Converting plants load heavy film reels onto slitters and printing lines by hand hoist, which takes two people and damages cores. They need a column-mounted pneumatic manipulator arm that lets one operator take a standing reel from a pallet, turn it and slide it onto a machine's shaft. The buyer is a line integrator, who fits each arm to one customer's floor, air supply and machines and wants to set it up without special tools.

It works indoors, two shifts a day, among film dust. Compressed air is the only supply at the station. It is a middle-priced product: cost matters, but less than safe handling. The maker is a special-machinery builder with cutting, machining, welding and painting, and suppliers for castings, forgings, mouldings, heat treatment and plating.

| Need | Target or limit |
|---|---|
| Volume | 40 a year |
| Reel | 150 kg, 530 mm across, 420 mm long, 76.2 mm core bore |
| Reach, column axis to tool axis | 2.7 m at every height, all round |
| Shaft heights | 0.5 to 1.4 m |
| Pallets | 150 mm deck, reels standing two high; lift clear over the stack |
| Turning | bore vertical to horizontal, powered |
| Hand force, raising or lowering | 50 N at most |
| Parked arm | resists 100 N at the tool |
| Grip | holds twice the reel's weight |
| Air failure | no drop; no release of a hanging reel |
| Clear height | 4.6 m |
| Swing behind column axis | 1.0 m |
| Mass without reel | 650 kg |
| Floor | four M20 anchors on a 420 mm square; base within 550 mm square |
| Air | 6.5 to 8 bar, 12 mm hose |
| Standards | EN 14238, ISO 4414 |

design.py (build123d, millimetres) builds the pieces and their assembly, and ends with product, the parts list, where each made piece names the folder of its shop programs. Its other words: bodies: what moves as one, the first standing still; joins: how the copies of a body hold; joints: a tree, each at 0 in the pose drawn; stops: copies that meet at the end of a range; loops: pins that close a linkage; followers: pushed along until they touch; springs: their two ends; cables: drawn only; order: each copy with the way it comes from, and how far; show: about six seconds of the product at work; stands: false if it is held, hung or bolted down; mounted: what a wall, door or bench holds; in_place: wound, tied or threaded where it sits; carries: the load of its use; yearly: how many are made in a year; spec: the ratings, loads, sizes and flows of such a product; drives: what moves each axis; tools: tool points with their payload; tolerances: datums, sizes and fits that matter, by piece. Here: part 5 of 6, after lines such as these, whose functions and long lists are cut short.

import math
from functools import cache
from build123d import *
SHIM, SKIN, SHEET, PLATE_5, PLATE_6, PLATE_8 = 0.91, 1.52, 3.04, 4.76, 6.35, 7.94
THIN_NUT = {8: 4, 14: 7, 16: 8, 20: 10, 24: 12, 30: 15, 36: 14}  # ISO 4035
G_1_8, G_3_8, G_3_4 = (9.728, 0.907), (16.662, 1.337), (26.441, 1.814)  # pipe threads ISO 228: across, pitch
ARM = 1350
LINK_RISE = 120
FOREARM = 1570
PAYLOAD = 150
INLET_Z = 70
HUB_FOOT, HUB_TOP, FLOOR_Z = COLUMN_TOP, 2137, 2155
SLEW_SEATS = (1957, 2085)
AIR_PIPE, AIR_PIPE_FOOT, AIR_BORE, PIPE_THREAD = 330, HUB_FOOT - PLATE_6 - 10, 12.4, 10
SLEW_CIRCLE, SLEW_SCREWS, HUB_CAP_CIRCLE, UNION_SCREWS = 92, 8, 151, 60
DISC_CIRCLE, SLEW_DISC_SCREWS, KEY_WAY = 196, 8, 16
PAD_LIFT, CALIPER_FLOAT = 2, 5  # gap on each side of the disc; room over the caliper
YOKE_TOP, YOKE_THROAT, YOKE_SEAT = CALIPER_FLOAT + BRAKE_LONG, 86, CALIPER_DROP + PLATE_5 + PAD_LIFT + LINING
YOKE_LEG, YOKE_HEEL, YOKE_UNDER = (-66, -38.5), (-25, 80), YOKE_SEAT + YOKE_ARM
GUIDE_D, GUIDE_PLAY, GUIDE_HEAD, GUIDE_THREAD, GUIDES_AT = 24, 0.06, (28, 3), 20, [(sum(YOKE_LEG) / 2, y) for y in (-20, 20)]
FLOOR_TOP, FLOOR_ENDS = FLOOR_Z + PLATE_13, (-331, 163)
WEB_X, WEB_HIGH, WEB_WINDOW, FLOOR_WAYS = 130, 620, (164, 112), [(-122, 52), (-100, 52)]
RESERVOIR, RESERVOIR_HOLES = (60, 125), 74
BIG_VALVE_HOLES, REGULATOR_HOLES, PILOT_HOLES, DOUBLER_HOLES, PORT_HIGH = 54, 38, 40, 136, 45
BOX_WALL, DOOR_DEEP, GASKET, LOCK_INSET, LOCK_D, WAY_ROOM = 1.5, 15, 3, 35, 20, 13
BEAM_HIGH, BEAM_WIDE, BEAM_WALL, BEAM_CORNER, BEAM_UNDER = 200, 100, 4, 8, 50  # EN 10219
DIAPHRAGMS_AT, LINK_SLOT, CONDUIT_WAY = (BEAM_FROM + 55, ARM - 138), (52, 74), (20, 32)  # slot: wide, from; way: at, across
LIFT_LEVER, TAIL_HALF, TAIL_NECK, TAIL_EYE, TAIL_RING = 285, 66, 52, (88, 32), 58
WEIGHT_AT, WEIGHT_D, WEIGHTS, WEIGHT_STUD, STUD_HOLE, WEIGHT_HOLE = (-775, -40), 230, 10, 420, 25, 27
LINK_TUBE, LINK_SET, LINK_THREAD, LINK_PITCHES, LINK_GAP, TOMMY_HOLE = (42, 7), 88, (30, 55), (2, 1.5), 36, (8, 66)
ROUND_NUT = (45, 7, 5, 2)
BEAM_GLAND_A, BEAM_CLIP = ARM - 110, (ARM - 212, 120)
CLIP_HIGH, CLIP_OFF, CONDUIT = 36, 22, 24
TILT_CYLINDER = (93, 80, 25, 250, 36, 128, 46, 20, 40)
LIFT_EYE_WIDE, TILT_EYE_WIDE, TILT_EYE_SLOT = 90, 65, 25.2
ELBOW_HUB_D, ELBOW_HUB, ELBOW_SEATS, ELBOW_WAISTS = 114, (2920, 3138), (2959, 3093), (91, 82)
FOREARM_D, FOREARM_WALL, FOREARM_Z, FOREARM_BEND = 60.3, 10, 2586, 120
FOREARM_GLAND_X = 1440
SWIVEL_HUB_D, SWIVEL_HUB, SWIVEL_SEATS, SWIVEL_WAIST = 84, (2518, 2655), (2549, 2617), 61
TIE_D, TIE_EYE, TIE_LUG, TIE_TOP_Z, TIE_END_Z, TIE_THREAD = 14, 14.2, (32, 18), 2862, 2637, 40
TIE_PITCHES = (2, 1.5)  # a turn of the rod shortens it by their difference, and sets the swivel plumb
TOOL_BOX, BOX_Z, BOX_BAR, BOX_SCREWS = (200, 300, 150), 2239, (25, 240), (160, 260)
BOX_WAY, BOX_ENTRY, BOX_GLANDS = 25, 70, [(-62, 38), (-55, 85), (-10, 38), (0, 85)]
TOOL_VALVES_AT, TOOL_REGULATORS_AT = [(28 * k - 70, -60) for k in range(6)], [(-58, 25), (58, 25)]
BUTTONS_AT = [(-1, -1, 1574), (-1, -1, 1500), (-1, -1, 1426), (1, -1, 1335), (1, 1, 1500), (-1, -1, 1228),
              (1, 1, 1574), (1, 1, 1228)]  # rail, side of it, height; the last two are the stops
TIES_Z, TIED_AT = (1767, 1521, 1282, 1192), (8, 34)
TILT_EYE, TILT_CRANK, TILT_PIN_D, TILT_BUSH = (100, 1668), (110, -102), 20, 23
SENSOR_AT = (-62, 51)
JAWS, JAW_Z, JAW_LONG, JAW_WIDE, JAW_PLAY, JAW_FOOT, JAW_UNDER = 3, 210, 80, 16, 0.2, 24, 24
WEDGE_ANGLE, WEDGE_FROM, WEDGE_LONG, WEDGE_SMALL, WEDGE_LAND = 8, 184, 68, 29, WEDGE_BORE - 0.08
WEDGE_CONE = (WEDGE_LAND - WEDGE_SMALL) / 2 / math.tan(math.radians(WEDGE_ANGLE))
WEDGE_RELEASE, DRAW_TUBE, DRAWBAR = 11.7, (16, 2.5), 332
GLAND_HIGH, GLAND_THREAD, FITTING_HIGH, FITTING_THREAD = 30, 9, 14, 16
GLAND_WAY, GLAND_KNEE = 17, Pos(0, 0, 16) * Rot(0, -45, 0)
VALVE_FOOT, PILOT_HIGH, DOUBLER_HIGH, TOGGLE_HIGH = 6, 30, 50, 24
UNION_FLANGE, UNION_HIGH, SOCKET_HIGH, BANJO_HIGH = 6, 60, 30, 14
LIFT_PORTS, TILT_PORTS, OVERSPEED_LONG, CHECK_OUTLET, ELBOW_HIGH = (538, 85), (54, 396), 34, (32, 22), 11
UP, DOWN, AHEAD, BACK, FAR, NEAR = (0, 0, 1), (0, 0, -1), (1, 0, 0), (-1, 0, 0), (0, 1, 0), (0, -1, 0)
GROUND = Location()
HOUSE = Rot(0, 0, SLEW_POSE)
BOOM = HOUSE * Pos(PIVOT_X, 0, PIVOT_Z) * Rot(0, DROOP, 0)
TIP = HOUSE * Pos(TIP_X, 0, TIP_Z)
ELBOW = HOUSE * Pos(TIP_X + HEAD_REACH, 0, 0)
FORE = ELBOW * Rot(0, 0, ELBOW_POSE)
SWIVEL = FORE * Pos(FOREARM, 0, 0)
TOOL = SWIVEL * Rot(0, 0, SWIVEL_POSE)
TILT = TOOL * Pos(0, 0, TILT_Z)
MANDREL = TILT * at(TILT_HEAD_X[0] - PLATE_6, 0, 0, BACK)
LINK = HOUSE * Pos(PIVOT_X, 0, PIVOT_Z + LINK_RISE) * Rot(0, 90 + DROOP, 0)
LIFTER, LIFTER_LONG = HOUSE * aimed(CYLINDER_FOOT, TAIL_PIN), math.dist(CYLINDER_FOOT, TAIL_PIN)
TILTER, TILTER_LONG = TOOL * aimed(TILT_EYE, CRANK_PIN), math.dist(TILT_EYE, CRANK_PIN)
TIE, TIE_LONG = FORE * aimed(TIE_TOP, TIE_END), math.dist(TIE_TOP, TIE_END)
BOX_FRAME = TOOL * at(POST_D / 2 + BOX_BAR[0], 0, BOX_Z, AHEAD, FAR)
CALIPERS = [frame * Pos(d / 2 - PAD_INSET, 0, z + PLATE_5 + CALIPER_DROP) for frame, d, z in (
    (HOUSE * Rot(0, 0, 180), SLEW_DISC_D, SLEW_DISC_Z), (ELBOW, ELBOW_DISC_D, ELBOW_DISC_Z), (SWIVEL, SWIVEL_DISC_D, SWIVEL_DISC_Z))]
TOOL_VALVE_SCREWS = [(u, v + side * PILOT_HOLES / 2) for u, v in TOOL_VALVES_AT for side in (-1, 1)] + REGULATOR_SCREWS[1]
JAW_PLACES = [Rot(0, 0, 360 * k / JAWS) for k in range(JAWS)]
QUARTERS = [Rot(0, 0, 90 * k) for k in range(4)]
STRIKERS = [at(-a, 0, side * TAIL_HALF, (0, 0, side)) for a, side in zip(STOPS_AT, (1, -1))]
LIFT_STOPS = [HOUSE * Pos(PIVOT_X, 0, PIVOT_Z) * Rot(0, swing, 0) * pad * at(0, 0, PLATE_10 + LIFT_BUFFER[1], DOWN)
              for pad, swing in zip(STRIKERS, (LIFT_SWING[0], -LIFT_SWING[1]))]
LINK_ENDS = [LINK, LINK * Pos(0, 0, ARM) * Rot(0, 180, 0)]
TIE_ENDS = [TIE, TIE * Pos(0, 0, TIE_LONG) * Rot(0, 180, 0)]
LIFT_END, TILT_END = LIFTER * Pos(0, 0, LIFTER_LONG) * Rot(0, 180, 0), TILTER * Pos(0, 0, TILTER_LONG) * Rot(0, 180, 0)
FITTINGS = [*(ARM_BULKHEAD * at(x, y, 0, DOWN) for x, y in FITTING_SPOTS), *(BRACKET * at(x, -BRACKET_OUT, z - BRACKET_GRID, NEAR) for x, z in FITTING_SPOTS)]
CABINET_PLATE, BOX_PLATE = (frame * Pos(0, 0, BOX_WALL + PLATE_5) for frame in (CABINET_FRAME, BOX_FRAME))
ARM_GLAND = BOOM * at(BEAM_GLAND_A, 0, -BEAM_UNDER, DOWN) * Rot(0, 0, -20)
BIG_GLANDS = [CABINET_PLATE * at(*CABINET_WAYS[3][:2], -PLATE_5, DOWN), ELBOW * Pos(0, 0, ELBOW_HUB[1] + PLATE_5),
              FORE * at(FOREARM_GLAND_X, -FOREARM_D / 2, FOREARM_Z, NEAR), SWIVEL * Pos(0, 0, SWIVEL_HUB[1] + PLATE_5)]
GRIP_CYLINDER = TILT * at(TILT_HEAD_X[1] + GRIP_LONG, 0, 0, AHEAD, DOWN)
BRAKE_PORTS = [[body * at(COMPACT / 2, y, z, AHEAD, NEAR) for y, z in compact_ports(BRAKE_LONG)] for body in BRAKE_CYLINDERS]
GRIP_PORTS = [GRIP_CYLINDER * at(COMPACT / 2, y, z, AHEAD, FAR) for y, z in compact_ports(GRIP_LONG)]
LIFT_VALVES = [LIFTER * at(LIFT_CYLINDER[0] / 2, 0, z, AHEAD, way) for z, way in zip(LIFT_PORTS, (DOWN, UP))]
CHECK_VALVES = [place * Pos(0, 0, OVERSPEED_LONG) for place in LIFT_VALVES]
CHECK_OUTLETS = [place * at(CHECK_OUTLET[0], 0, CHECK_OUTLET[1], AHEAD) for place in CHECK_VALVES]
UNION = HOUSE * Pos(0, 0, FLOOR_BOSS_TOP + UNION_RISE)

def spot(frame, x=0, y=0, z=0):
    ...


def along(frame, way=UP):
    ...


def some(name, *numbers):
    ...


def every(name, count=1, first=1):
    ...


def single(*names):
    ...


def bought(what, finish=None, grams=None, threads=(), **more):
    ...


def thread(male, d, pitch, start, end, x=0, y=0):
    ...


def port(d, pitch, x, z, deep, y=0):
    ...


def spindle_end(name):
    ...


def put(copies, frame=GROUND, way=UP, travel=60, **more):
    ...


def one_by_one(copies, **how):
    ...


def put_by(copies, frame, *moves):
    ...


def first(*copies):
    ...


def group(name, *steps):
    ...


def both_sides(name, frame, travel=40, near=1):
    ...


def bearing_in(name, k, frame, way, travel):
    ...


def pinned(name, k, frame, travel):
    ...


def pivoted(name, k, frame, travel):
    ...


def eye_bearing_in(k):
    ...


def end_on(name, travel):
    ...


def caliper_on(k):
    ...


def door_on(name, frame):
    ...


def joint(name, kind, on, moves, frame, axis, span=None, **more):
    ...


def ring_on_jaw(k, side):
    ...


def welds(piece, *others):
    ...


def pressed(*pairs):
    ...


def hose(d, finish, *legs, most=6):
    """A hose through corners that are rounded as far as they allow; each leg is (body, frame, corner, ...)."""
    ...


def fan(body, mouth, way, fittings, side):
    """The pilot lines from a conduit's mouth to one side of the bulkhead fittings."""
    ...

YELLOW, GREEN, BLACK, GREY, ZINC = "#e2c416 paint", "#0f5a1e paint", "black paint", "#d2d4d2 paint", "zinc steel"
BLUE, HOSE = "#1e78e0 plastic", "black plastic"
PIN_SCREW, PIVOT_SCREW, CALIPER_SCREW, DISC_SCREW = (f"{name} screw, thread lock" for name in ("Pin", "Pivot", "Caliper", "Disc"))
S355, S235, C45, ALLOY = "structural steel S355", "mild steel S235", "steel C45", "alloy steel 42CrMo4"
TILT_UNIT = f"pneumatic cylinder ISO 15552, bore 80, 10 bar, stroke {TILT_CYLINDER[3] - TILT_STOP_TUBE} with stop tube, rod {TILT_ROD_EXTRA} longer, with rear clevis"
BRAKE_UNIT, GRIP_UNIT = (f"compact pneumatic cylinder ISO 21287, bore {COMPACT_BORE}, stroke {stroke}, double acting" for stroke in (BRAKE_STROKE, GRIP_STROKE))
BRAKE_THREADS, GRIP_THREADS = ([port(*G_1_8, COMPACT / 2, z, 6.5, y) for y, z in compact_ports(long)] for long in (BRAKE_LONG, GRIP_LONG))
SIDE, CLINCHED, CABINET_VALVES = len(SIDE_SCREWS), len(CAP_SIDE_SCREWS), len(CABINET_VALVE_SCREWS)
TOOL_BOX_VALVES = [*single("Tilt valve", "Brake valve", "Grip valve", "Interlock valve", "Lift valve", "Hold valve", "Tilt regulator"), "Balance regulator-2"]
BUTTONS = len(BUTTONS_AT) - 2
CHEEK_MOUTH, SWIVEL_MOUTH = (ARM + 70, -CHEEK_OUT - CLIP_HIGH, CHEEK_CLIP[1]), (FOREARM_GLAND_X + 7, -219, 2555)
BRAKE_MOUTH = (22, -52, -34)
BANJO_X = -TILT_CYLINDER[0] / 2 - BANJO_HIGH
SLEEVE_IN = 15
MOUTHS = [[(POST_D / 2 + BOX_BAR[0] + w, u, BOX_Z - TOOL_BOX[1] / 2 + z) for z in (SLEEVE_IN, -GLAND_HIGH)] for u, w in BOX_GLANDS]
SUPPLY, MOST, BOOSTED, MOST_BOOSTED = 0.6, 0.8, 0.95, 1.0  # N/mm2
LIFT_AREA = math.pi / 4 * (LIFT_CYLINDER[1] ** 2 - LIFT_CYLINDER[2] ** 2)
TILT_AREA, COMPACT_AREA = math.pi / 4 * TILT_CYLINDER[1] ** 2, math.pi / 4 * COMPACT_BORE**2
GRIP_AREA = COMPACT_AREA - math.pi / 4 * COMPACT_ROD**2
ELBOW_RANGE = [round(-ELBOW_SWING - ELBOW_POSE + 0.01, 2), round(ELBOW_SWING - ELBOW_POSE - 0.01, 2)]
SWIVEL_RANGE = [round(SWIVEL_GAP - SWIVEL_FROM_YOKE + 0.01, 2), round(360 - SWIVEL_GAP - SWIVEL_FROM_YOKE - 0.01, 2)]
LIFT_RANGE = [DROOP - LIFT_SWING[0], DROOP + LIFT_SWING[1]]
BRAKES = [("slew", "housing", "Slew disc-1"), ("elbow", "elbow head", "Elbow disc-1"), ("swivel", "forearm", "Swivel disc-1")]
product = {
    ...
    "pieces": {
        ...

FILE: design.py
        "Tilt cylinder": bought(TILT_UNIT, "aluminium", 3700, [port(*G_3_8, -TILT_CYLINDER[0] / 2, z, 12) for z in TILT_PORTS]),
        "Tilt piston rod": bought(TILT_UNIT, "chrome", 1700, [thread(True, 20, 1.5, 0, TILT_CYLINDER[8])]),
        "Brake cylinder": bought(BRAKE_UNIT, "aluminium", 680, BRAKE_THREADS),
        "Brake piston": bought(BRAKE_UNIT, "chrome", 90, [thread(False, 10, 1.5, 0, 17)]),
        "Grip cylinder": bought(GRIP_UNIT, "aluminium", 775, GRIP_THREADS),
        "Grip piston": bought(GRIP_UNIT, "chrome", 110, [thread(False, 10, 1.5, 0, 17)]),
        "Brake lining": bought("friction lining 24 x 4", "#403830 plastic", 4, material="phenolic laminate"),
        **{name: bought(f"thin hexagon nut M{d}x{pitch}", ZINC, grams, [thread(False, d, pitch, 0, THIN_NUT[d])]) for name, d, pitch, grams in (
            ("Lift rod nut", 36, 2, 180), ("Link nut", LINK_THREAD[0], LINK_PITCHES[0], 130))},
        "Fine link nut": bought(f"slotted round lock nut KM 6, M{LINK_THREAD[0]}x{LINK_PITCHES[1]}", ZINC, 45,
                                [thread(False, LINK_THREAD[0], LINK_PITCHES[1], 0, ROUND_NUT[1])]),
        **{f"{name} clevis": bought(f"rod clevis {norm} M{d}x{pitch}", ZINC, grams, [thread(False, d, pitch, 2 * d, 4 * d)])
           for name, norm, d, pitch, grams in (("Lift", "ISO 8140", 36, 2, 3200), ("Tilt", "ISO 8140", 20, 1.5, 560),
                                               ("Tie", "DIN 71752", TIE_D, TIE_PITCHES[0], 180), ("Fine tie", "DIN 71752", TIE_D, TIE_PITCHES[1], 180))},
        **{name: bought(f"headed clevis pin {d} x {grip} with groove", ZINC, material=C45)
           for name, d, grip in (("Lift clevis pin", 35, 70), ("Lug pin", TILT_PIN_D, TILT_EYE_WIDE), ("Lever pin", TILT_PIN_D, 40), ("Tie pin", TIE_D, 27))},
        **{f"{name} circlip": bought(f"circlip DIN 471 for a {d} mm pin", "blackened steel", material="spring steel", flexible=True)
           for name, d in (("Lift", 35), ("Tilt", TILT_PIN_D))},
        "Tie circlip": bought("DIN6799 12"),
        **{f"{name} bush": bought(f"wrapped bronze bush {size}", "bronze", material="phosphor bronze")
           for name, size in (("Trunnion", "25 x 28 x 15"), ("Lug", "20 x 23 x 25"), ("Lever", "20 x 23 x 15"))},
        "Reel": bought("reel of film on a 3 inch core", "#f0eae2 plastic", prop=True),
    },
    "bodies": {
        "column": single("Base plate"),
        "housing": [
            *single("Slew spindle", "Rotary union body", "Supply fitting", "Floor plate", "Floor boss", "Frame web", "Link yoke", "Near cover", "Far cover",
                    "Front cover", "Back cover", "Top cap", "Cabinet", "Cabinet gasket", "Cabinet door", "Cabinet lock", "Cabinet plate", "Filter regulator",
                    "Volume booster", "Pressure booster", "Selector valve", "Watch valve", "Balance regulator", "Conduit gland", "Main pin", "Link pin",
                    "Cylinder pin", "Eye bearing inner ring", "Pivot shim", "Pivot cap", PIVOT_SCREW),
            *(copy for name in ("Slew bearing cone", "Union spacer", "Union screw", "Upright", "Stop bar", "Lift buffer", "Cap post", "Air reservoir",
                                "Pivot bearing cone", "Cylinder spacer", "Guide post", CALIPER_SCREW, "Pin cap", PIN_SCREW) for copy in every(name, 2)),
            *(copy for name in ("Cover bar", "Top cap screw", "Cap post screw", "Spacer", "Enclosure screw") for copy in every(name, 4)),
            *every("Spindle screw", SLEW_SCREWS), *every("Cover screw", 2 * SIDE + 8), *every("Clinch nut", 2 * CLINCHED), *every("Valve screw", CABINET_VALVES),
            *spindle_end("Slew"), *every("Grommet", 3), *some("Bearing shield", 1, 2, 5, 6), *some("Bulkhead fitting", 17, 18)],
        "lift barrel": [*single("Lift cylinder", "Silencer"), *every("Check valve", 2), *every("Overspeed valve", 2), "Supply fitting-2"],
        "lift rod": [*single("Lift piston rod", "Lift rod nut", "Lift clevis", "Lift clevis pin", "Lift circlip"), "Eye bearing inner ring-3",
                     *some("Bearing shield", 9, 10)],
        "arm": [
            *single("Arm tube", "Under plate", "Main boss", "Tail plate", "Tail eye", "Weight stud", "Fork plate", "Bulkhead plate", "Tip pin", "Angle gland"),
            *(copy for name in ("Diaphragm", "Root cheek", "Tip cheek", "Striker pad", "Weight washer", "Weight nut", "Weight lock nut", "Conduit clip",
                                "Clip screw", "Pivot bearing cup") for copy in every(name, 2)),
            *every("Counterweight", 2 * WEIGHTS), *every("Bulkhead fitting", 8), *some("Pivot bearing cone", 3, 4), *some("Bearing shield", 3, 4),
            "Pivot shim-2", "Pivot cap-2", f"{PIVOT_SCREW}-2", "Eye bearing outer ring-3"],
        "link": [*single("Link tube", "Link eye", "Fine link eye", "Link nut", "Fine link nut"), *every("Eye bearing outer ring", 2)],
        "elbow head": [
            *single("Elbow hub", "Tip boss", "Eye spacer", "Lifting eye bolt", "Lifting eye nut", "Elbow bracket", "Elbow seal", "Elbow lid", "Head pin",
                    "Lower elbow bearing cup", "Elbow bearing cup"),
            *every("Head plate", 2), *every("Head web", 2), *every("Elbow lid screw", 4), *some("Guide post", 3, 4), *some(CALIPER_SCREW, 3, 4),
            *some("Pivot bearing cup", 3, 4), *some("Bearing shield", 7, 8), "Pin cap-3", f"{PIN_SCREW}-3", "Eye bearing inner ring-2", "Conduit gland-2"],
        "forearm": [
            *single("Elbow spindle", "Lower elbow bearing cone", "Elbow bearing cone", "Disc carrier", "Elbow disc", "Buffer", "Buffer nut", "Forearm",
                    "Forearm saddle", "Tie rod", "Tie clevis", "Fine tie clevis", "Tie nut", "Fine tie nut", "Swivel hub", "Swivel gusset", "Swivel bracket",
                    "Bulkhead bracket", "Swivel seal", "Swivel lid"),
            *(copy for name in ("Tie lug", "Tie pin", "Tie circlip", "Swivel bearing cup") for copy in every(name, 2)),
            *spindle_end("Elbow"), *every(DISC_SCREW, 6, SLEW_DISC_SCREWS + 1), *every("Swivel lid screw", 4), *every("Bulkhead fitting", 8, 9),
            *some("Guide post", 5, 6), *some(CALIPER_SCREW, 5, 6), *some("Conduit gland", 3, 4)],
        "tool": [
            *single("Swivel spindle", "Swivel disc", "Post flange", "Post", "Tool box", "Tool box gasket", "Tool box door", "Tool box lock",
                    "Tool box plate", "Hose bush", "Brake toggle valve", "Stop button box", "Emergency stop button", "Cylinder lug", "Fork bridge",
                    "Lug bush", "Handle pin"),
            *(copy for name in ("Swivel bearing cone", "Box bar", "Post clamp", "Post clamp screw", "Handle bar", "Strap plate", "Handle clamp", "Toggle screw",
                                "Pipe saddle", "Tube plug", "Handle bow", "Handle rail", "Fork cheek", "Trunnion bush") for copy in every(name, 2)),
            *(copy for name in ("Enclosure nut", "Gland nut", "Strap bolt", "Strap nut", "Handle clamp screw", "Hose tie", "Saddle screw")
              for copy in every(name, 4)),
            *spindle_end("Swivel"), *every("Tool flange screw, thread lock", 6), *every("Enclosure screw", 4, 5), *TOOL_BOX_VALVES,
            *every("Valve screw", len(TOOL_VALVE_SCREWS), CABINET_VALVES + 1), *every("Conduit gland", 4, 5), *every("Button box", BUTTONS),
            *every("Push button", BUTTONS), *every("Button plate", BUTTONS + 2), *every("Button screw", 2 * BUTTONS + 4),
            "Stop button box-2", "Emergency stop button-2", "Stop buffer-3", "Stop buffer nut-3"],
        "tilt barrel": [*single("Tilt cylinder", "Lug pin", "Tilt circlip"), *every("Flow control valve", 2)],
        "tilt rod": [*single("Tilt piston rod", "Tilt rod nut", "Tilt clevis", "Lever pin"), "Tilt circlip-2"],
        "gripper": [
            *single("Tilt head", "Tilt lever", "Stop plate", "Reel sensing valve", "Mandrel", "Grip cylinder", "Grip check valve", "Nose", "Reel", "Lever bush"),
            *every("Trunnion", 2), *every("Trunnion screw, thread lock", 2), *every("Mandrel screw", 4), *every("Grip cylinder screw", 4),
            *every("Jaw return ring", 2), *every("Nose screw", JAWS), "Port fitting-7"],
        "wedge": single("Grip piston", "Draw tube", "Drawbar, thread lock", "Drawbar nut", "Wedge"),
        **{f"jaw {k}": some("Jaw", k) for k in range(1, JAWS + 1)},
        **{f"{name} caliper": [f"Caliper yoke-{k}", f"Brake cylinder-{k}", f"Brake lining-{k + 3}", *every("Brake cylinder screw", 4, 4 * k - 3),
                               *every("Port fitting", 2, 2 * k - 1)] for k, (name, _, _) in enumerate(BRAKES, 1)},
        **{f"{name} pad": [f"Brake piston-{k}", f"Pad holder-{k}", f"Brake lining-{k}"] for k, (name, _, _) in enumerate(BRAKES, 1)},
    },
    # Welds are MAG fillets, but the handle is TIG-welded, and its bows are butt-welded. So are both ends of the forearm: right through, ground flush and crack-tested.
    # The arm's root and fork, and the swivel hub with its saddle, are welded and bored as short pieces; a jig then holds them by their bores while they join the tubes
    "joins": [
        *welds("Lower column-1", "Base plate-1", "Column flange-1", *every("Gusset", 4)), *welds("Base plate-1", *every("Gusset", 4)),
        *welds("Upper column-1", *some("Column flange", 2, 3)), *welds("Slew hub-1", "Hub flange-1", "Disc flange-1"),
        *welds("Floor plate-1", *every("Upright", 2), "Frame web-1", "Floor boss-1"),
        *(weld for k in (1, 2) for weld in [
            *welds(f"Upright-{k}", "Frame web-1", "Floor boss-1", "Link yoke-1", *every("Stop bar", 2)),
            *welds(f"Root cheek-{k}", "Arm tube-1", "Main boss-1", "Under plate-1"), *welds("Arm tube-1", f"Tip cheek-{k}", f"Diaphragm-{k}"),
            *welds(f"Head plate-{k}", "Elbow hub-1", "Tip boss-1", *every("Head web", 2)), *welds(f"Handle rail-{k}", *every("Handle bow", 2))]),
        *welds("Tail plate-1", "Main boss-1", "Tail eye-1", *every("Striker pad", 2)), *welds("Fork plate-1", "Arm tube-1", *every("Tip cheek", 2)),
        *welds("Tip cheek-1", "Bulkhead plate-1"), *welds("Elbow hub-1", "Elbow bracket-1"),
        *welds("Elbow spindle-1", "Forearm-1", "Disc carrier-1", "Tie lug-1"),
        *welds("Swivel hub-1", "Forearm saddle-1", "Swivel gusset-1", "Swivel bracket-1", "Tie lug-2"),
        *welds("Forearm saddle-1", "Forearm-1", "Swivel gusset-1", "Bulkhead bracket-1"),
        *welds("Post-1", "Post flange-1", "Fork bridge-1", "Cylinder lug-1"), *welds("Fork bridge-1", *every("Fork cheek", 2)),
        *welds("Handle bar-1", "Post clamp-1"), *welds("Handle bar-2", "Handle clamp-2"), *welds("Handle bow-1", "Handle bow-2"),
        *welds("Handle rail-1", *some("Button plate", 1, 2, 3, 6)), *welds("Handle rail-2", *some("Button plate", 4, 5, 7, 8)), *welds("Tilt head-1", "Tilt lever-1"),
        *pressed(*((f"{name} bearing cup-{k}", f"{name} hub-1") for name in ("Slew", "Swivel") for k in (1, 2))),
        *pressed(("Lower elbow bearing cup-1", "Elbow hub-1"), ("Elbow bearing cup-1", "Elbow hub-1")),
        *pressed(*zip(every("Eye bearing outer ring", 3), single("Link eye", "Fine link eye", "Tail eye"))),
        *pressed(*((f"{name} seal-1", f"{name} hub-1") for name in ("Slew", "Elbow", "Swivel"))),
        *pressed(*((f"Pivot bearing cup-{k}", "Main boss-1" if k < 3 else "Tip boss-1") for k in (1, 2, 3, 4))),
        *pressed(("Lug bush-1", "Cylinder lug-1"), ("Lever bush-1", "Tilt lever-1"), ("Handle pin-1", "Handle bow-1")),
        *pressed(*((f"{a}-{k}", f"{b}-{k}") for a, b in (("Trunnion bush", "Fork cheek"), ("Tube plug", "Handle bar")) for k in (1, 2))),
        *pressed(*(("Handle pin-1", clamp) for clamp in every("Handle clamp", 2)), *((nut, "Top cap-1") for nut in every("Clinch nut", 2 * CLINCHED))),
        *([f"Brake lining-{k}", f"Pad holder-{k}", "glue"] for k in (1, 2, 3)), *([f"Brake lining-{k + 3}", f"Caliper yoke-{k}", "glue"] for k in (1, 2, 3)),
        ["Spirit level-1", "Base plate-1", "glue"], ["Hose bush-1", "Tool box plate-1", "snap"], ["Lift circlip-1", "Lift clevis pin-1", "snap"],
        ["Tilt circlip-1", "Lug pin-1", "snap"], ["Tilt circlip-2", "Lever pin-1", "snap"], *([f"Tie circlip-{k}", f"Tie pin-{k}", "snap"] for k in (1, 2)),
        *([f"{name}-{k}", "Post-1", "clamp"] for name in ("Post clamp", "Pipe saddle") for k in (1, 2)),
        *([f"Handle clamp-{k}", "Handle bow-1", "clamp"] for k in (1, 2)),
        *([tie, "Post-1", "tie"] for tie in every("Hose tie", len(TIES_Z))),
    ],
    "joints": [
        # The operator steers slew, elbow and swivel by hand, and parks them with the brakes
        joint("slew", "hinge", "column", "housing", Pos(0, 0, SLEW_SEATS[1]), UP, holds_by="hand"),
        joint("lift", "hinge", "housing", "arm", BOOM, NEAR, LIFT_RANGE),
        joint("levelling link", "hinge", "housing", "link", LINK, NEAR),  # its bearings also align themselves
        joint("arm tip", "hinge", "arm", "elbow head", TIP, NEAR),
        joint("lift cylinder foot", "hinge", "housing", "lift barrel", LIFTER, NEAR),
        joint("lift piston", "slide", "lift barrel", "lift rod", LIFTER * Pos(0, 0, LIFT_PORTS[0]), UP),
        joint("elbow", "hinge", "elbow head", "forearm", ELBOW * Pos(0, 0, ELBOW_SEATS[0]), UP, ELBOW_RANGE, holds_by="hand"),
        joint("swivel", "hinge", "forearm", "tool", SWIVEL * Pos(0, 0, SWIVEL_SEATS[0]), UP, SWIVEL_RANGE, holds_by="hand"),
        joint("tilt", "hinge", "tool", "gripper", TILT, NEAR, [0, 90]),
        joint("tilt cylinder eye", "hinge", "tool", "tilt barrel", TILTER, NEAR),
        joint("tilt piston", "slide", "tilt barrel", "tilt rod", TILTER * Pos(0, 0, TILT_PORTS[1]), UP),
        # As drawn the jaws bear on the core; the piston has 13 of its stroke left for their bite and for wider cores, up to 80 across
        joint("grip", "slide", "gripper", "wedge", MANDREL * Pos(0, 0, WEDGE_FROM + WEDGE_CONE), UP, [0, WEDGE_RELEASE]),
        *(joint(f"jaw {k}", "slide", "gripper", f"jaw {k}", MANDREL * turn * Pos(JAW_UNDER, 0, JAW_Z), AHEAD, [-2, 0]) for k, turn in enumerate(JAW_PLACES, 1)),
        *(step for (name, body, _), place in zip(BRAKES, CALIPERS) for step in (
            joint(f"{name} caliper", "slide", body, f"{name} caliper", place * Pos(*GUIDES_AT[0], -YOKE_HEEL[1] / 2), UP, [0, PAD_LIFT], holds_by="load"),
            joint(f"{name} brake", "slide", f"{name} caliper", f"{name} pad", place * Pos(0, 0, -YOKE_TOP), DOWN, [0, 2 * PAD_LIFT],
                  after={f"{name} caliper": PAD_LIFT}))),
    ],
    "loops": [
        {"between": ["link", "elbow head"], "at": spot(TIP, z=LINK_RISE), "axis": along(HOUSE, NEAR)},
        {"between": ["lift rod", "arm"], "at": spot(LIFT_END), "axis": along(HOUSE, NEAR)},
        {"between": ["tilt rod", "gripper"], "at": spot(TILT_END), "axis": along(TOOL, NEAR)},
    ],
    "followers": [{"joint": f"jaw {k}", "between": [f"Jaw-{k}", "Wedge-1"], "toward": -1} for k in range(1, JAWS + 1)],
    # Each ring lies round all three jaws and draws them inward
    "springs": [
        {"copy": f"Jaw return ring-{k}", "from": ring_on_jaw(k, side), "to": ring_on_jaw(k + 1, side)} for k, side in ((1, -1), (2, 1))],
    "stops": [
        *({"joint": "lift", "at": end, "between": [f"Striker pad-{k}", f"Lift buffer-{k}"]} for k, end in enumerate(LIFT_RANGE, 1)),
        *({"joint": "elbow", "at": end, "between": ["Buffer-1", "Caliper yoke-2"]} for end in ELBOW_RANGE),
        *({"joint": "swivel", "at": end, "between": ["Stop buffer-3", "Caliper yoke-3"]} for end in SWIVEL_RANGE),
        *(stop for k, (name, _, disc) in enumerate(BRAKES, 1) for stop in (
            {"joint": f"{name} caliper", "at": 0, "between": [f"Caliper yoke-{k}", f"Guide post-{2 * k}"]},
            {"joint": f"{name} caliper", "at": PAD_LIFT, "between": [f"Brake lining-{k + 3}", disc]},
            {"joint": f"{name} brake", "at": 2 * PAD_LIFT, "between": [f"Brake lining-{k}", disc]})),
    ],
    # The lift is rated at 6 bar and peaks at 8; it balances the empty tool at about 2.1 and the full load at 5.8.
    # The others run on the pressure booster, which is set to 9.5 bar and good for 10
    "drives": [
        {"joint": "lift", "by": single("Lift cylinder", "Lift piston rod"), "rated": round(SUPPLY * LIFT_AREA * LIFT_LEVER / 1000),
         "peak": round(MOST * LIFT_AREA * LIFT_LEVER / 1000), "speed": 20},
        {"joint": "tilt", "by": single("Tilt cylinder", "Tilt piston rod"), "rated": round(-BOOSTED * TILT_AREA * TILT_CRANK[1] / 1000),
         "peak": round(-MOST_BOOSTED * TILT_AREA * TILT_CRANK[1] / 1000), "speed": 20},
        {"joint": "grip", "by": single("Grip cylinder", "Grip piston"), "rated": round(BOOSTED * GRIP_AREA), "peak": round(MOST_BOOSTED * GRIP_AREA), "speed": 20},
        *({"joint": f"{name} brake", "by": [f"Brake cylinder-{k}", f"Brake piston-{k}"], "rated": round(BOOSTED * COMPACT_AREA),
           "peak": round(MOST_BOOSTED * COMPACT_AREA), "speed": 20} for k, (name, _, _) in enumerate(BRAKES, 1)),
    ],
    "tools": [{"on": "Mandrel-1", "at": spot(MANDREL, z=JAW_Z), "payload_kg": PAYLOAD}],
    # There is no electric part. Air at 6.5 to 8 bar comes by the blue hose, the column, the air pipe and the rotary union to the filter regulator. That feeds
    # the lift, the watch valve and the pressure booster, which fills the first reservoir to 9.5 bar for tilt, grip and brakes.
    #   The conduit carries eight 4 mm lines: two for that supply, run out, run back, lift pilot, lift pressure, brakes on and brakes off.
    #   Run: the watch valve gives it, from ahead of the pressure booster, while the supply is over 6 bar. Past the two stop buttons, in series, it feeds
    #     the tilt buttons and the toggle. Past the toggle it feeds up and down, and comes back to hold the lift's two check valves open.
    #     The stop, the lock-out or a burst supply vent it: both sides of the lift
    #     are shut in, the lift and tilt valves centre, the grip stays as it is, and the brakes come on from the reservoir.
    #   Buttons: tilt up, tilt down and release on the left; stop, up and down on the right. Only the stop latches.
    #     By the handle's lower bow are a second down on the left and a second stop on the right. The lower down feeds the upper one's exhaust port,
    #     so either works.
    #   Lift: the selector passes the first balance regulator (empty) or the pilot, whichever is higher, to the volume booster, which feeds the rod side.
    #     While up is held, the lift valve fills the pilot's reservoir at 1 bar a second, as far as the second balance regulator (loaded); down bleeds it as
    #     slowly. Let go, the pilot stays and the load floats. No button can switch a step of pressure.
    #   Grip: up also shuts the grip valve. The reel sensing valve is fed from the shut line, so it answers only with the reel home and the jaws under
    #     pressure. The hold valve, set to 8 bar, passes the pilot on that signal and vents it otherwise: a bare or open mandrel has only the empty balance.
    #     The check valve on the cylinder keeps the jaws shut if a hose bursts; the open line pilots it.
    #   Release: the release button is fed from the down button, and its air passes the interlock valve to open the grip. That valve reads the cylinder itself,
    #     inside the overspeed valve, and opens only near the empty pressure. A hanging reel keeps that pressure up, whatever is commanded.
    #     On the lift's lower stop the reel either touches the floor or lies on a mandrel that is within 17 degrees of level.
    #   The overspeed valves shut either port when the tool passes 0.6 m/s, and then only bleed: a reel sinks slowly, and a rising arm runs into trapped air.
    #   Tilt: the tilt regulator gives the rod side 1.5 bar, so the cap side sees 8.7 at most while a full reel goes down.
    #   Brakes: run, through the toggle on the handle, holds the brake valve at off against its spring. Set to park, the toggle vents all that lies past it:
    #     the brakes come on, the lift's air is shut in, and up, down and release are dead. The lift's check valves still let air in, so a parked arm
    #     gives too much when pushed up; piloted valves that shut both ways must replace them.
    #   Pipe threads go in with sealant.
    # Lines that run together are drawn as one hose; tees, and the short links between valves with their ports, are left out
    "cables": [
        hose(12, BLUE, ("column", GROUND, (-1360, -145, 6), (-1150, -18, 6), (-770, 15, 20), (-300, 0, INLET_Z), (0, 0, INLET_Z), (0, 0, AIR_PIPE_FOOT - 4))),
        hose(12, BLUE, ("housing", UNION, (0, 0, UNION_HIGH + 4), (0, 0, UNION_HIGH + 30)),
             ("housing", CABINET_PLATE, (-30, -45, -100), (-30, -45, PORT_HIGH), (62, -45, PORT_HIGH))),
        hose(12, BLUE, ("housing", CABINET_PLATE, (88, -45, PORT_HIGH), (138, -45, PORT_HIGH), (138, 120, PORT_HIGH), (88, 120, PORT_HIGH))),
        hose(12, BLUE, ("housing", CABINET_PLATE, (62, 120, PORT_HIGH), (-30, 120, PORT_HIGH), (-30, 120, -112)),
             ("lift barrel", CHECK_OUTLETS[0], (0, 0, 130), (0, 0, 4))),
        *(hose(4, BLUE, ("housing", CABINET_PLATE, *points)) for points in (
            [(60, -67, 20), (48, -67, 20), (48, -155, 30), (18, -155, 30), (18, -135, 30)],
            [(60, -57, 20), (30, -57, 20), (30, 10, 55), (12, 39, 55), (12, 39, 25)],
            [(60, -47, 20), (40, -47, 20), (20, 10, 120), (-118, 40, 120), (-118, 40, DOUBLER_HIGH - 5)],
            [(18, -95, 30), (18, -75, 30), (-10, -70, 80), (-53, -6, 80), (-53, -6, 25)],
            [(-53, 6, 25), (-53, 6, 65), (-30, 80, 45), (20, 98, 20), (60, 98, 20)],
            [(-67, -6, 25), (-67, -6, 145), (-45, -121, 145), (-45, -121, RESERVOIR[1] - 5)],
            [(-45, -109, RESERVOIR[1] - 5), (-45, -109, 138), (-73, 50, 138), (-73, 50, 0)],
            [(-2, 51, 25), (-2, 51, 60), (-70, 58, 60), (-70, 58, 0)])),
        *(hose(6, BLUE, ("housing", CABINET_PLATE, *points)) for points in (
            [(-118, 130, DOUBLER_HIGH - 5), (-118, 130, 150), (-92, 0, 150), (-108, -121, 150), (-108, -121, RESERVOIR[1] - 5)],
            [(-108, -109, RESERVOIR[1] - 5), (-108, -109, 142), (-76, 59, 142), (-76, 59, 0)])),

        hose(4, BLUE, ("housing", CABINET_PLATE, (-78, 51, 0), (-78, 51, 80), (-85, -41, 80), (-85, -41, -75)),
             ("lift barrel", LIFT_VALVES[0], (120, 50, 40), (0, 50, 9), (0, 13, 9))),
        *(hose(4, BLUE, ("housing", CABINET_PLATE, (-70, 53.5 + k, 0), (-70, 53.5 + k, 45), (-81.5, -44 - 2 * k, 45), (-81.5, -44 - 2 * k, deep)),
               ("lift barrel", valve, (reach, 55, 70), (0, 55, CHECK_OUTLET[1]), (0, 12, CHECK_OUTLET[1])))
          for k, (valve, deep, reach) in enumerate(zip(CHECK_VALVES, (-65, -165), (120, 40)))),
        *(line for k, (x, y) in enumerate(FLOOR_WAYS) for line in (
            hose(4, BLUE, ("housing", CABINET_PLATE, (-80, 56 - 2 * k, 0), (-80, 56 - 2 * k, 95), (-88, -47 + 4 * k, 95), (-88, -47 + 4 * k, -60)),
                 ("housing", HOUSE, (40, y, 2218 - 8 * k), (x, y, 2218 - 8 * k), (x, y, FLOOR_TOP + 5))),
            hose(4, BLUE, ("housing", HOUSE, (x, y, FLOOR_Z), (x, y, FLOOR_Z - 25 - 30 * k)),
                 ("slew caliper", BRAKE_PORTS[0][k], (72, 0, ELBOW_HIGH), (12, 0, ELBOW_HIGH))))),
        hose(CONDUIT, HOSE, ("housing", CABINET_PLATE, (-75, 55, -PLATE_5 - GLAND_HIGH), (-75, 55, -125)), ("housing", HOUSE, (112, 45, 2860)),
             ("arm", BOOM, (84, 0, -130), (84, 0, CONDUIT_WAY[0]), (300, 0, CONDUIT_WAY[0])), most=3),
        hose(14, HOSE, ("arm", BOOM, (300, 0, CONDUIT_WAY[0]), (BEAM_GLAND_A, 0, CONDUIT_WAY[0]), (BEAM_GLAND_A, 0, -BEAM_UNDER - 12)), most=3),
        hose(CONDUIT, HOSE, ("arm", ARM_GLAND * GLAND_KNEE, (0, 0, GLAND_HIGH), (0, 0, 68)),
             ("arm", BOOM, (1128, -70, -117), (1086, -76, -72), (999, -74, 10), (1100, -86, 120), (1200, -86, 120), (1250, -92, 100))),
        *fan("arm", spot(BOOM, 1250, -92, 100), along(BOOM, (0.92, -0.11, -0.37)), FITTINGS[:8], -1),
        *fan("arm", spot(BOOM, *CHEEK_MOUTH), along(BOOM, BACK), FITTINGS[:8], 1),
        hose(CONDUIT, HOSE, ("arm", BOOM, CHEEK_MOUTH, (1540, *CHEEK_MOUTH[1:])),
             ("elbow head", ELBOW, (88, -125, 3150), (125, -84, 3268), (0, 0, 3231), (0, 0, ELBOW_HUB[1] + PLATE_5 + GLAND_HIGH))),
        hose(10, HOSE, ("arm", BOOM, (ARM + 40, -105, 25), (ARM + 100, -115, -50)), ("elbow head", ELBOW, (30, -105, 2962)),
             ("elbow head", CALIPERS[1], (-20, -56, -34), BRAKE_MOUTH)),
        *(hose(4, colour, (body, CALIPERS[k], BRAKE_MOUTH), (f"{BRAKES[k][0]} caliper", place, (55, 0, ELBOW_HIGH), (12, 0, ELBOW_HIGH)))
          for k, body, colour in ((1, "elbow head", BLUE), (2, "forearm", HOSE)) for place in BRAKE_PORTS[k]),
        hose(14, HOSE, ("elbow head", ELBOW, (0, 0, ELBOW_HUB[1] + 25)),
             ("forearm", FORE, (0, 0, 2800), (0, 0, FOREARM_Z + 75), (75, 0, FOREARM_Z), (FOREARM_GLAND_X - 40, 0, FOREARM_Z))),
        *fan("forearm", spot(BIG_GLANDS[2], z=GLAND_HIGH), along(FORE, NEAR), FITTINGS[8:], -1),
        *fan("forearm", spot(FORE, *SWIVEL_MOUTH), along(FORE, (0, 0.8, -0.6)), FITTINGS[8:], 1),
        hose(CONDUIT, HOSE, ("forearm", FORE, SWIVEL_MOUTH, (1447, -260, 2586), (1439, -236, 2676), (FOREARM, -119, 2760), (FOREARM, 0, 2773),
                             (FOREARM, 0, SWIVEL_HUB[1] + PLATE_5 + GLAND_HIGH))),
        hose(10, HOSE, ("forearm", FORE, (FOREARM_GLAND_X + 5, -205, 2565), (FOREARM_GLAND_X + 70, -190, 2545)), ("forearm", CALIPERS[2], (-20, -110, -34), BRAKE_MOUTH)),
        hose(13, HOSE, ("forearm", SWIVEL, (0, 0, SWIVEL_HUB[1] + 25)),
             ("tool", TOOL, (0, 0, 2460), (-11, 0, 2400), (-11, 0, BOX_Z + BOX_ENTRY), (80, 0, BOX_Z + BOX_ENTRY)), most=3),
        *(hose(4, BLUE, ("tool", BOX_PLATE, (u / 12, BOX_ENTRY, 26), (u / 12, BOX_ENTRY, 70), (u + 6, v + 7, 70), (u + 6, v + 7, 25))) for u, v in TOOL_VALVES_AT),
        *(hose(6, BLUE, ("tool", BOX_PLATE, (valve, -67, 25), (valve, -67, max(w, 62)), (u, -112, w), (u, SLEEVE_IN - TOOL_BOX[1] / 2, w)))
          for valve, u, w in ((v - 6, u, w - BOX_WALL - PLATE_5) for (v, _), (u, w) in zip(TOOL_VALVES_AT, BOX_GLANDS))),
        hose(14, HOSE, ("tool", TOOL, *MOUTHS[0], (87, -62, 2030), (38, -62, 1960), (75, -62, 1862), (195, -60, 1852), (380, -60, 1895), (400, -170, 1780),
                        (432, -185, 1680), (432, -185, 1600))),
        *(hose(14, HOSE, ("tool", TOOL, (432, side * 185, lower + 49), (432, side * 185, lower + 25))) for _, side, lower in (*BUTTONS_AT[1:3], BUTTONS_AT[4])),
        *(hose(14, HOSE, ("tool", TOOL, (432, side * 185, upper - 25), (432, side * 185, lower + 25)))
          for (_, side, upper), (_, _, lower) in ((BUTTONS_AT[2], BUTTONS_AT[5]), (BUTTONS_AT[4], BUTTONS_AT[7]))),
        hose(10, HOSE, ("tool", TOOL, *MOUTHS[1], (134, -55, 1975), (85, 10, 1930), (110, 62, 1862), (430, 62, 1862), (504, 80, 1901), (504, 10, 1901))),
        hose(16, HOSE, ("tool", TOOL, *MOUTHS[2], (87, -10, 2000), (100, 42, 1850), (*TIED_AT, 1790), (*TIED_AT, 1170))),
        hose(16, HOSE, ("tool", TOOL, *MOUTHS[3], (134, 0, 1990), (70, 85, 1880), (432, 100, 1875), (440, 118, 1700), (440, 118, 1450), (432, 105, 1400),
                        (432, 105, 1361))),
        hose(10, HOSE, ("tool", TOOL, (436, 125, 1720), (445, 175, 1680), (432, 185, 1640), (432, 185, 1600))),
        hose(16, HOSE, ("tool", TOOL, (14, 40, 1235), (100, 75, 1225), (170, 45, 1250), (205, 15, 1340))),
        hose(6, HOSE, ("tool", TOOL, (205, 12, 1340), (206, 5, 1380)), ("tilt barrel", TILTER, (BANJO_X, 0, TILT_PORTS[0] + 60), (BANJO_X, 0, TILT_PORTS[0] + 16))),
        hose(6, HOSE, ("tool", TOOL, (205, 18, 1340), (205, 14, 1375)),
             ("tilt barrel", TILTER, (BANJO_X, 0, TILT_PORTS[1] - 100), (BANJO_X, 0, TILT_PORTS[1] - 16))),
        # The lines to the tilting head hang in a loop beside the fork, and are at their longest with the mandrel level
        *(hose(4, HOSE, ("tool", TOOL, (TIED_AT[0] + 3 * k, TIED_AT[1] + 3, 1170), (20 + 8 * k, 85, 1130), (100 + 10 * k, 100, 1010)),
               ("gripper", place, (62, 0, ELBOW_HIGH + 10), (40, 0, ELBOW_HIGH), (12, 0, ELBOW_HIGH))) for k, place in zip((1, -1), GRIP_PORTS)),
        hose(4, HOSE, ("gripper", GRIP_PORTS[0], (35, 0, ELBOW_HIGH), (35, 0, 50)), ("gripper", GRIP_PORTS[1], (0, 0, 50), (0, 0, 23)), most=3),
        *(hose(4, HOSE, ("tool", TOOL, (TIED_AT[0] + y, TIED_AT[1] - 3, 1170), (20 + y, 78, 1125), (105 + 2 * y, 90, 1000)),
               ("gripper", TILT, (60, 85 + y, SENSOR_AT[0] - 12), (10, SENSOR_AT[1] + y, SENSOR_AT[0]), (-26, SENSOR_AT[1] + y, SENSOR_AT[0]))) for y in (-3, 3)),
    ],
    "order": [
        group("lower column", first("Base plate-1"), put(single("Lower column")),
              *(put(some("Gusset", k), turn * Rot(0, 0, 45), AHEAD, 200) for k, turn in enumerate(QUARTERS, 1)), put(single("Column flange"))),
        first("@lower column"), put(every("Floor anchor", 4)), put(every("Anchor washer", 4)), put(every("Anchor nut", 4)),
        put(every("Levelling nut", 4), travel=10),
        put(every("Levelling screw", 4), travel=40), put(single("Spirit level"), travel=10), put(single("Hose gland"), way=BACK, travel=15),
        group("upper column", first("Upper column-1"), put(["Column flange-2"], way=DOWN), put(["Column flange-3"])),
        put(["@upper column"]), *one_by_one(every("Flange bolt", 8)), *one_by_one(every("Flange nut", 8), way=DOWN, travel=20),
        group("slew hub", first("Slew hub-1"), put(single("Hub flange"), way=DOWN), put(single("Disc flange"), travel=100), put(single("Slew disc"), travel=100),
              put(every(DISC_SCREW, SLEW_DISC_SCREWS), travel=15),
              bearing_in("Slew", 1, GROUND, DOWN, 70), bearing_in("Slew", 2, GROUND, UP, 70), put(single("Slew seal"), travel=20),
              put(single("Slew spindle"), travel=240), *end_on("Slew", 45),
              put(single("Hub cap"), way=DOWN, travel=10), put(every("Hub cap screw", 4), way=DOWN, travel=20),
              put(single("Air pipe"), travel=290), put(single("Inlet fitting"), way=DOWN, travel=15),
              put(some("Stop buffer", 1, 2), way=DOWN, travel=25), put(some("Stop buffer nut", 1, 2), travel=20)),
        put(["@slew hub"], travel=80), *one_by_one(every("Flange bolt", 8, 9)), *one_by_one(every("Flange nut", 8, 9), way=DOWN, travel=20),
        group("housing frame", first("Upright-2"), put([*every("Stop bar", 2), *single("Frame web", "Link yoke", "Floor boss")], HOUSE, NEAR),
              put(["Upright-1"], HOUSE, NEAR), put(single("Floor plate"), way=DOWN), put(some("Bulkhead fitting", 17, 18), travel=20),
              *(put(some("Lift buffer", k), stop, UP, 22) for k, stop in enumerate(LIFT_STOPS, 1))),
        put(["@housing frame"], travel=70), put_by(every("Spindle screw", SLEW_SCREWS), HOUSE, (0, 0, 100), (-400, 0, 0)),
        *(put_by(copies, HOUSE, (0, 0, 60), (-400, 0, 0)) for copies in (every("Union spacer", 2), single("Rotary union stem", "Rotary union body"))),
        put_by([*every("Union screw", 2), "Supply fitting-1"], HOUSE, (0, 0, 100), (-400, 0, 0)),
        *caliper_on(1),
        group("arm root", first("Tail plate-1"), put(single("Tail eye", "Main boss"), BOOM, NEAR, 100),
              *(put(some("Striker pad", k), BOOM * place, UP, 20) for k, place in enumerate(STRIKERS, 1)), *both_sides("Root cheek", BOOM),
              put(single("Under plate"), BOOM, DOWN)),
        group("arm fork", first("Fork plate-1"), *both_sides("Tip cheek", BOOM)),
        group("arm tube", first("Arm tube-1"), put(["Diaphragm-1"], BOOM, BACK, 70), put(["Diaphragm-2"], BOOM, AHEAD, 100)),
        group("link end", first("Fine link eye-1"), *eye_bearing_in(2), put(single("Fine link nut"), LINK_ENDS[1], UP, 60),
              put(single("Link tube"), LINK_ENDS[1], UP, 45)),
        group("link root", first("Link eye-1"), *eye_bearing_in(1), put(single("Link nut"), LINK, UP, 60)),
        group("elbow head", first("Tip boss-1"), *both_sides("Head plate", TIP), put(single("Elbow hub"), TIP, AHEAD), put(single("Elbow bracket"), TIP, AHEAD),
              put(["Head web-1"], travel=90), put(["Head web-2"], way=DOWN), put(single("Eye spacer"), travel=40), put(single("Lifting eye bolt"), TIP, NEAR, 70),
              put(single("Lifting eye nut"), TIP, FAR, 15),
              bearing_in("Pivot", 3, TIP, NEAR, 35), bearing_in("Pivot", 4, TIP, FAR, 35), *both_sides("Bearing shield", TIP, 10, 3),
              bearing_in("Lower elbow", 1, ELBOW, DOWN, 50), put(single("Elbow seal"), way=DOWN, travel=15), bearing_in("Elbow", 1, ELBOW, UP, 50),
              put(["@link end"], BOOM, BACK, 110), *pinned("Head pin", 3, TIP, 60)),
        group("main arm", first("@arm root"), put(["@arm tube"], BOOM, UP, 210), put(["@arm fork"], BOOM, AHEAD, 130), put(single("Bulkhead plate"), BOOM, NEAR),
              *eye_bearing_in(3), bearing_in("Pivot", 1, BOOM, NEAR, 35), bearing_in("Pivot", 2, BOOM, FAR, 35), *both_sides("Bearing shield", BOOM, 10),
              put(["@elbow head"], BOOM, AHEAD, 1460), *pivoted("Tip pin", 2, BOOM, 135), put_by(["@link root"], BOOM, (-50, 0, 0), (0, 0, 120))),
        put(["@main arm"], BOOM, AHEAD, 1050), *pivoted("Main pin", 1, HOUSE, 180), *pinned("Link pin", 1, HOUSE, 180),
        group("lift cylinder", first("Lift cylinder-1", "Lift piston rod-1"), put(single("Lift rod nut"), LIFTER, UP, 80),
              put(single("Lift clevis"), LIFTER, UP, 70), put(every("Overspeed valve", 2), LIFTER, AHEAD, 15), put(every("Check valve", 2), LIFTER, AHEAD, 15),
              put(["Supply fitting-2"], CHECK_OUTLETS[0], UP, 12), put(single("Silencer"), CHECK_OUTLETS[1], UP, 12)),
        put_by(["@lift cylinder"], HOUSE, (-170, 0, 0), (-550, 0, -45)), put(every("Cylinder spacer", 2), HOUSE, BACK, 170),
        *pinned("Cylinder pin", 2, HOUSE, 180), put(single("Lift clevis pin"), HOUSE, NEAR, 80), put(single("Lift circlip"), HOUSE, FAR, 10),
        group("tie rod", first("Tie rod-1"), *(put(single(name), end, DOWN, travel) for end, names in zip(TIE_ENDS, ("Tie", "Fine tie"))
                                               for name, travel in ((f"{names} nut", 40), (f"{names} clevis", 30)))),
        group("swivel head", first("Swivel hub-1"), put(single("Forearm saddle"), FORE, BACK), put(["Tie lug-2"], FORE, BACK),
              put(single("Swivel gusset"), way=DOWN), put(single("Swivel bracket"), FORE, AHEAD), put(single("Bulkhead bracket"), FORE, NEAR)),
        group("forearm", first("Elbow spindle-1"), put(single("Disc carrier"), travel=250), put(single("Tie lug"), FORE, AHEAD), put(single("Forearm"), way=DOWN),
              put(["@swivel head"], FORE, AHEAD), put(single("Elbow disc"), travel=250), put(every(DISC_SCREW, 6, SLEW_DISC_SCREWS + 1), travel=15),
              put(single("Buffer"), way=DOWN, travel=25),
              put(single("Buffer nut"), travel=20), put(["@tie rod"], FORE, AHEAD, 120, turn={"at": spot(TIE), "axis": along(FORE, NEAR), "angle": 4}),
              put(every("Tie pin", 2), FORE, NEAR, 35), *(put(some("Tie circlip", k), end, BACK, 22) for k, end in enumerate(TIE_ENDS, 1)),
              bearing_in("Swivel", 1, SWIVEL, DOWN, 40), put(single("Swivel seal"), way=DOWN, travel=15), bearing_in("Swivel", 2, SWIVEL, UP, 45),
              put(single("Swivel spindle"), way=DOWN, travel=125), *end_on("Swivel", 35), put(single("Swivel lid"), travel=10),
              put(every("Swivel lid screw", 4), travel=15)),
        put(["@forearm"], way=DOWN, travel=220), *end_on("Elbow", 40), put(single("Elbow lid"), travel=10), put(every("Elbow lid screw", 4), travel=15),
        *caliper_on(2),
        group("grip cylinder", first("Grip cylinder-1", "Grip piston-1"), put(["Port fitting-7", "Grip check valve-1"], GRIP_CYLINDER, AHEAD, 10)),
        group("core gripper", first("Tilt head-1"), put(single("Tilt lever"), TILT, AHEAD), put(single("Lever bush"), TILT, NEAR, 25),
              put(single("Stop plate"), MANDREL, UP, 10),
              put(single("Reel sensing valve"), MANDREL, DOWN, 10), put(single("Mandrel"), MANDREL, UP, 25), put(every("Mandrel screw", 4), MANDREL, DOWN, 90),
              put(["@grip cylinder"], TILT, AHEAD, 40), put(every("Grip cylinder screw", 4), TILT, AHEAD, 90),
              *(put([copy], MANDREL, UP, 370) for copy in single("Drawbar, thread lock", "Draw tube", "Wedge", "Drawbar nut")),
              *(put(some("Jaw", k), MANDREL * turn, AHEAD, 30) for k, turn in enumerate(JAW_PLACES, 1)), put(every("Jaw return ring", 2), MANDREL, UP, 130),
              put(single("Nose"), MANDREL, UP, 20), *(put(some("Nose screw", k), MANDREL * turn, AHEAD, 25) for k, turn in enumerate(JAW_PLACES, 1))),
        group("tilt cylinder", first("Tilt cylinder-1", "Tilt piston rod-1"), put(single("Tilt rod nut"), TILTER, UP, 45),
              put(single("Tilt clevis"), TILTER, UP, 35),
              put(every("Flow control valve", 2), TILTER, BACK, 12)),
        group("lower handle bar", first("Handle bar-1"), put(single("Post clamp"), TOOL, BACK), put(["Tube plug-1"], TOOL, AHEAD, 15)),
        group("upper handle bar", first("Handle bar-2"), put(["Handle clamp-2"], TOOL, AHEAD), put(["Tube plug-2"], TOOL, BACK, 15)),
        group("handle", first("Handle bow-1"), put(["Handle bow-2"], way=DOWN), put(every("Handle rail", 2), TOOL, BACK),
              put(every("Button plate", BUTTONS + 2), TOOL, BACK),
              put([*every("Button box", BUTTONS), *every("Stop button box", 2), *every("Push button", BUTTONS), *every("Emergency stop button", 2)],
                  TOOL, AHEAD, 30),
              put(every("Button screw", 2 * BUTTONS + 4), TOOL, BACK, 15)),
        group("tool", first("Post-1"), put(single("Post flange")), put(single("Fork bridge"), way=DOWN), *both_sides("Fork cheek", TOOL),
              put(single("Cylinder lug"), TOOL, AHEAD), *both_sides("Trunnion bush", TOOL, 25), put(single("Lug bush"), TOOL, NEAR, 25),
              put(single("Swivel disc"), travel=10), put(["Stop buffer-3"], way=DOWN, travel=25), put(["Stop buffer nut-3"], travel=20),
              put(["@core gripper"], TOOL, DOWN, 130), *both_sides("Trunnion", TOOL), *both_sides("Trunnion screw, thread lock", TOOL, 55),
              put(["@tilt cylinder"], TOOL, AHEAD, 100), put(single("Lug pin", "Lever pin"), TOOL, NEAR, 75), put(every("Tilt circlip", 2), TOOL, FAR, 8)),
        put(["@tool"], way=DOWN, travel=30), put(every("Tool flange screw, thread lock", 6), way=DOWN, travel=35),
        put(every("Box bar", 2), TOOL, AHEAD), put(every("Pipe saddle", 2), TOOL, BACK), put(every("Saddle screw", 4), TOOL, BACK, 20),
        group("tool panel", first("Tool box plate-1"), put(TOOL_BOX_VALVES, TOOL, AHEAD, 20),
              put(every("Valve screw", len(TOOL_VALVE_SCREWS), CABINET_VALVES + 1), TOOL, AHEAD, 110)),
        put(single("Tool box"), TOOL, AHEAD), put(["@tool panel"], TOOL, AHEAD, 150), put(every("Enclosure screw", 4, 5), TOOL, AHEAD, 170),
        put(every("Enclosure nut", 4), TOOL, BACK, 15), put(single("Hose bush"), TOOL, AHEAD, 170),
        put(every("Conduit gland", 4, 5), way=DOWN, travel=12), put(every("Gland nut", 4), travel=12), *door_on("Tool box", BOX_FRAME),
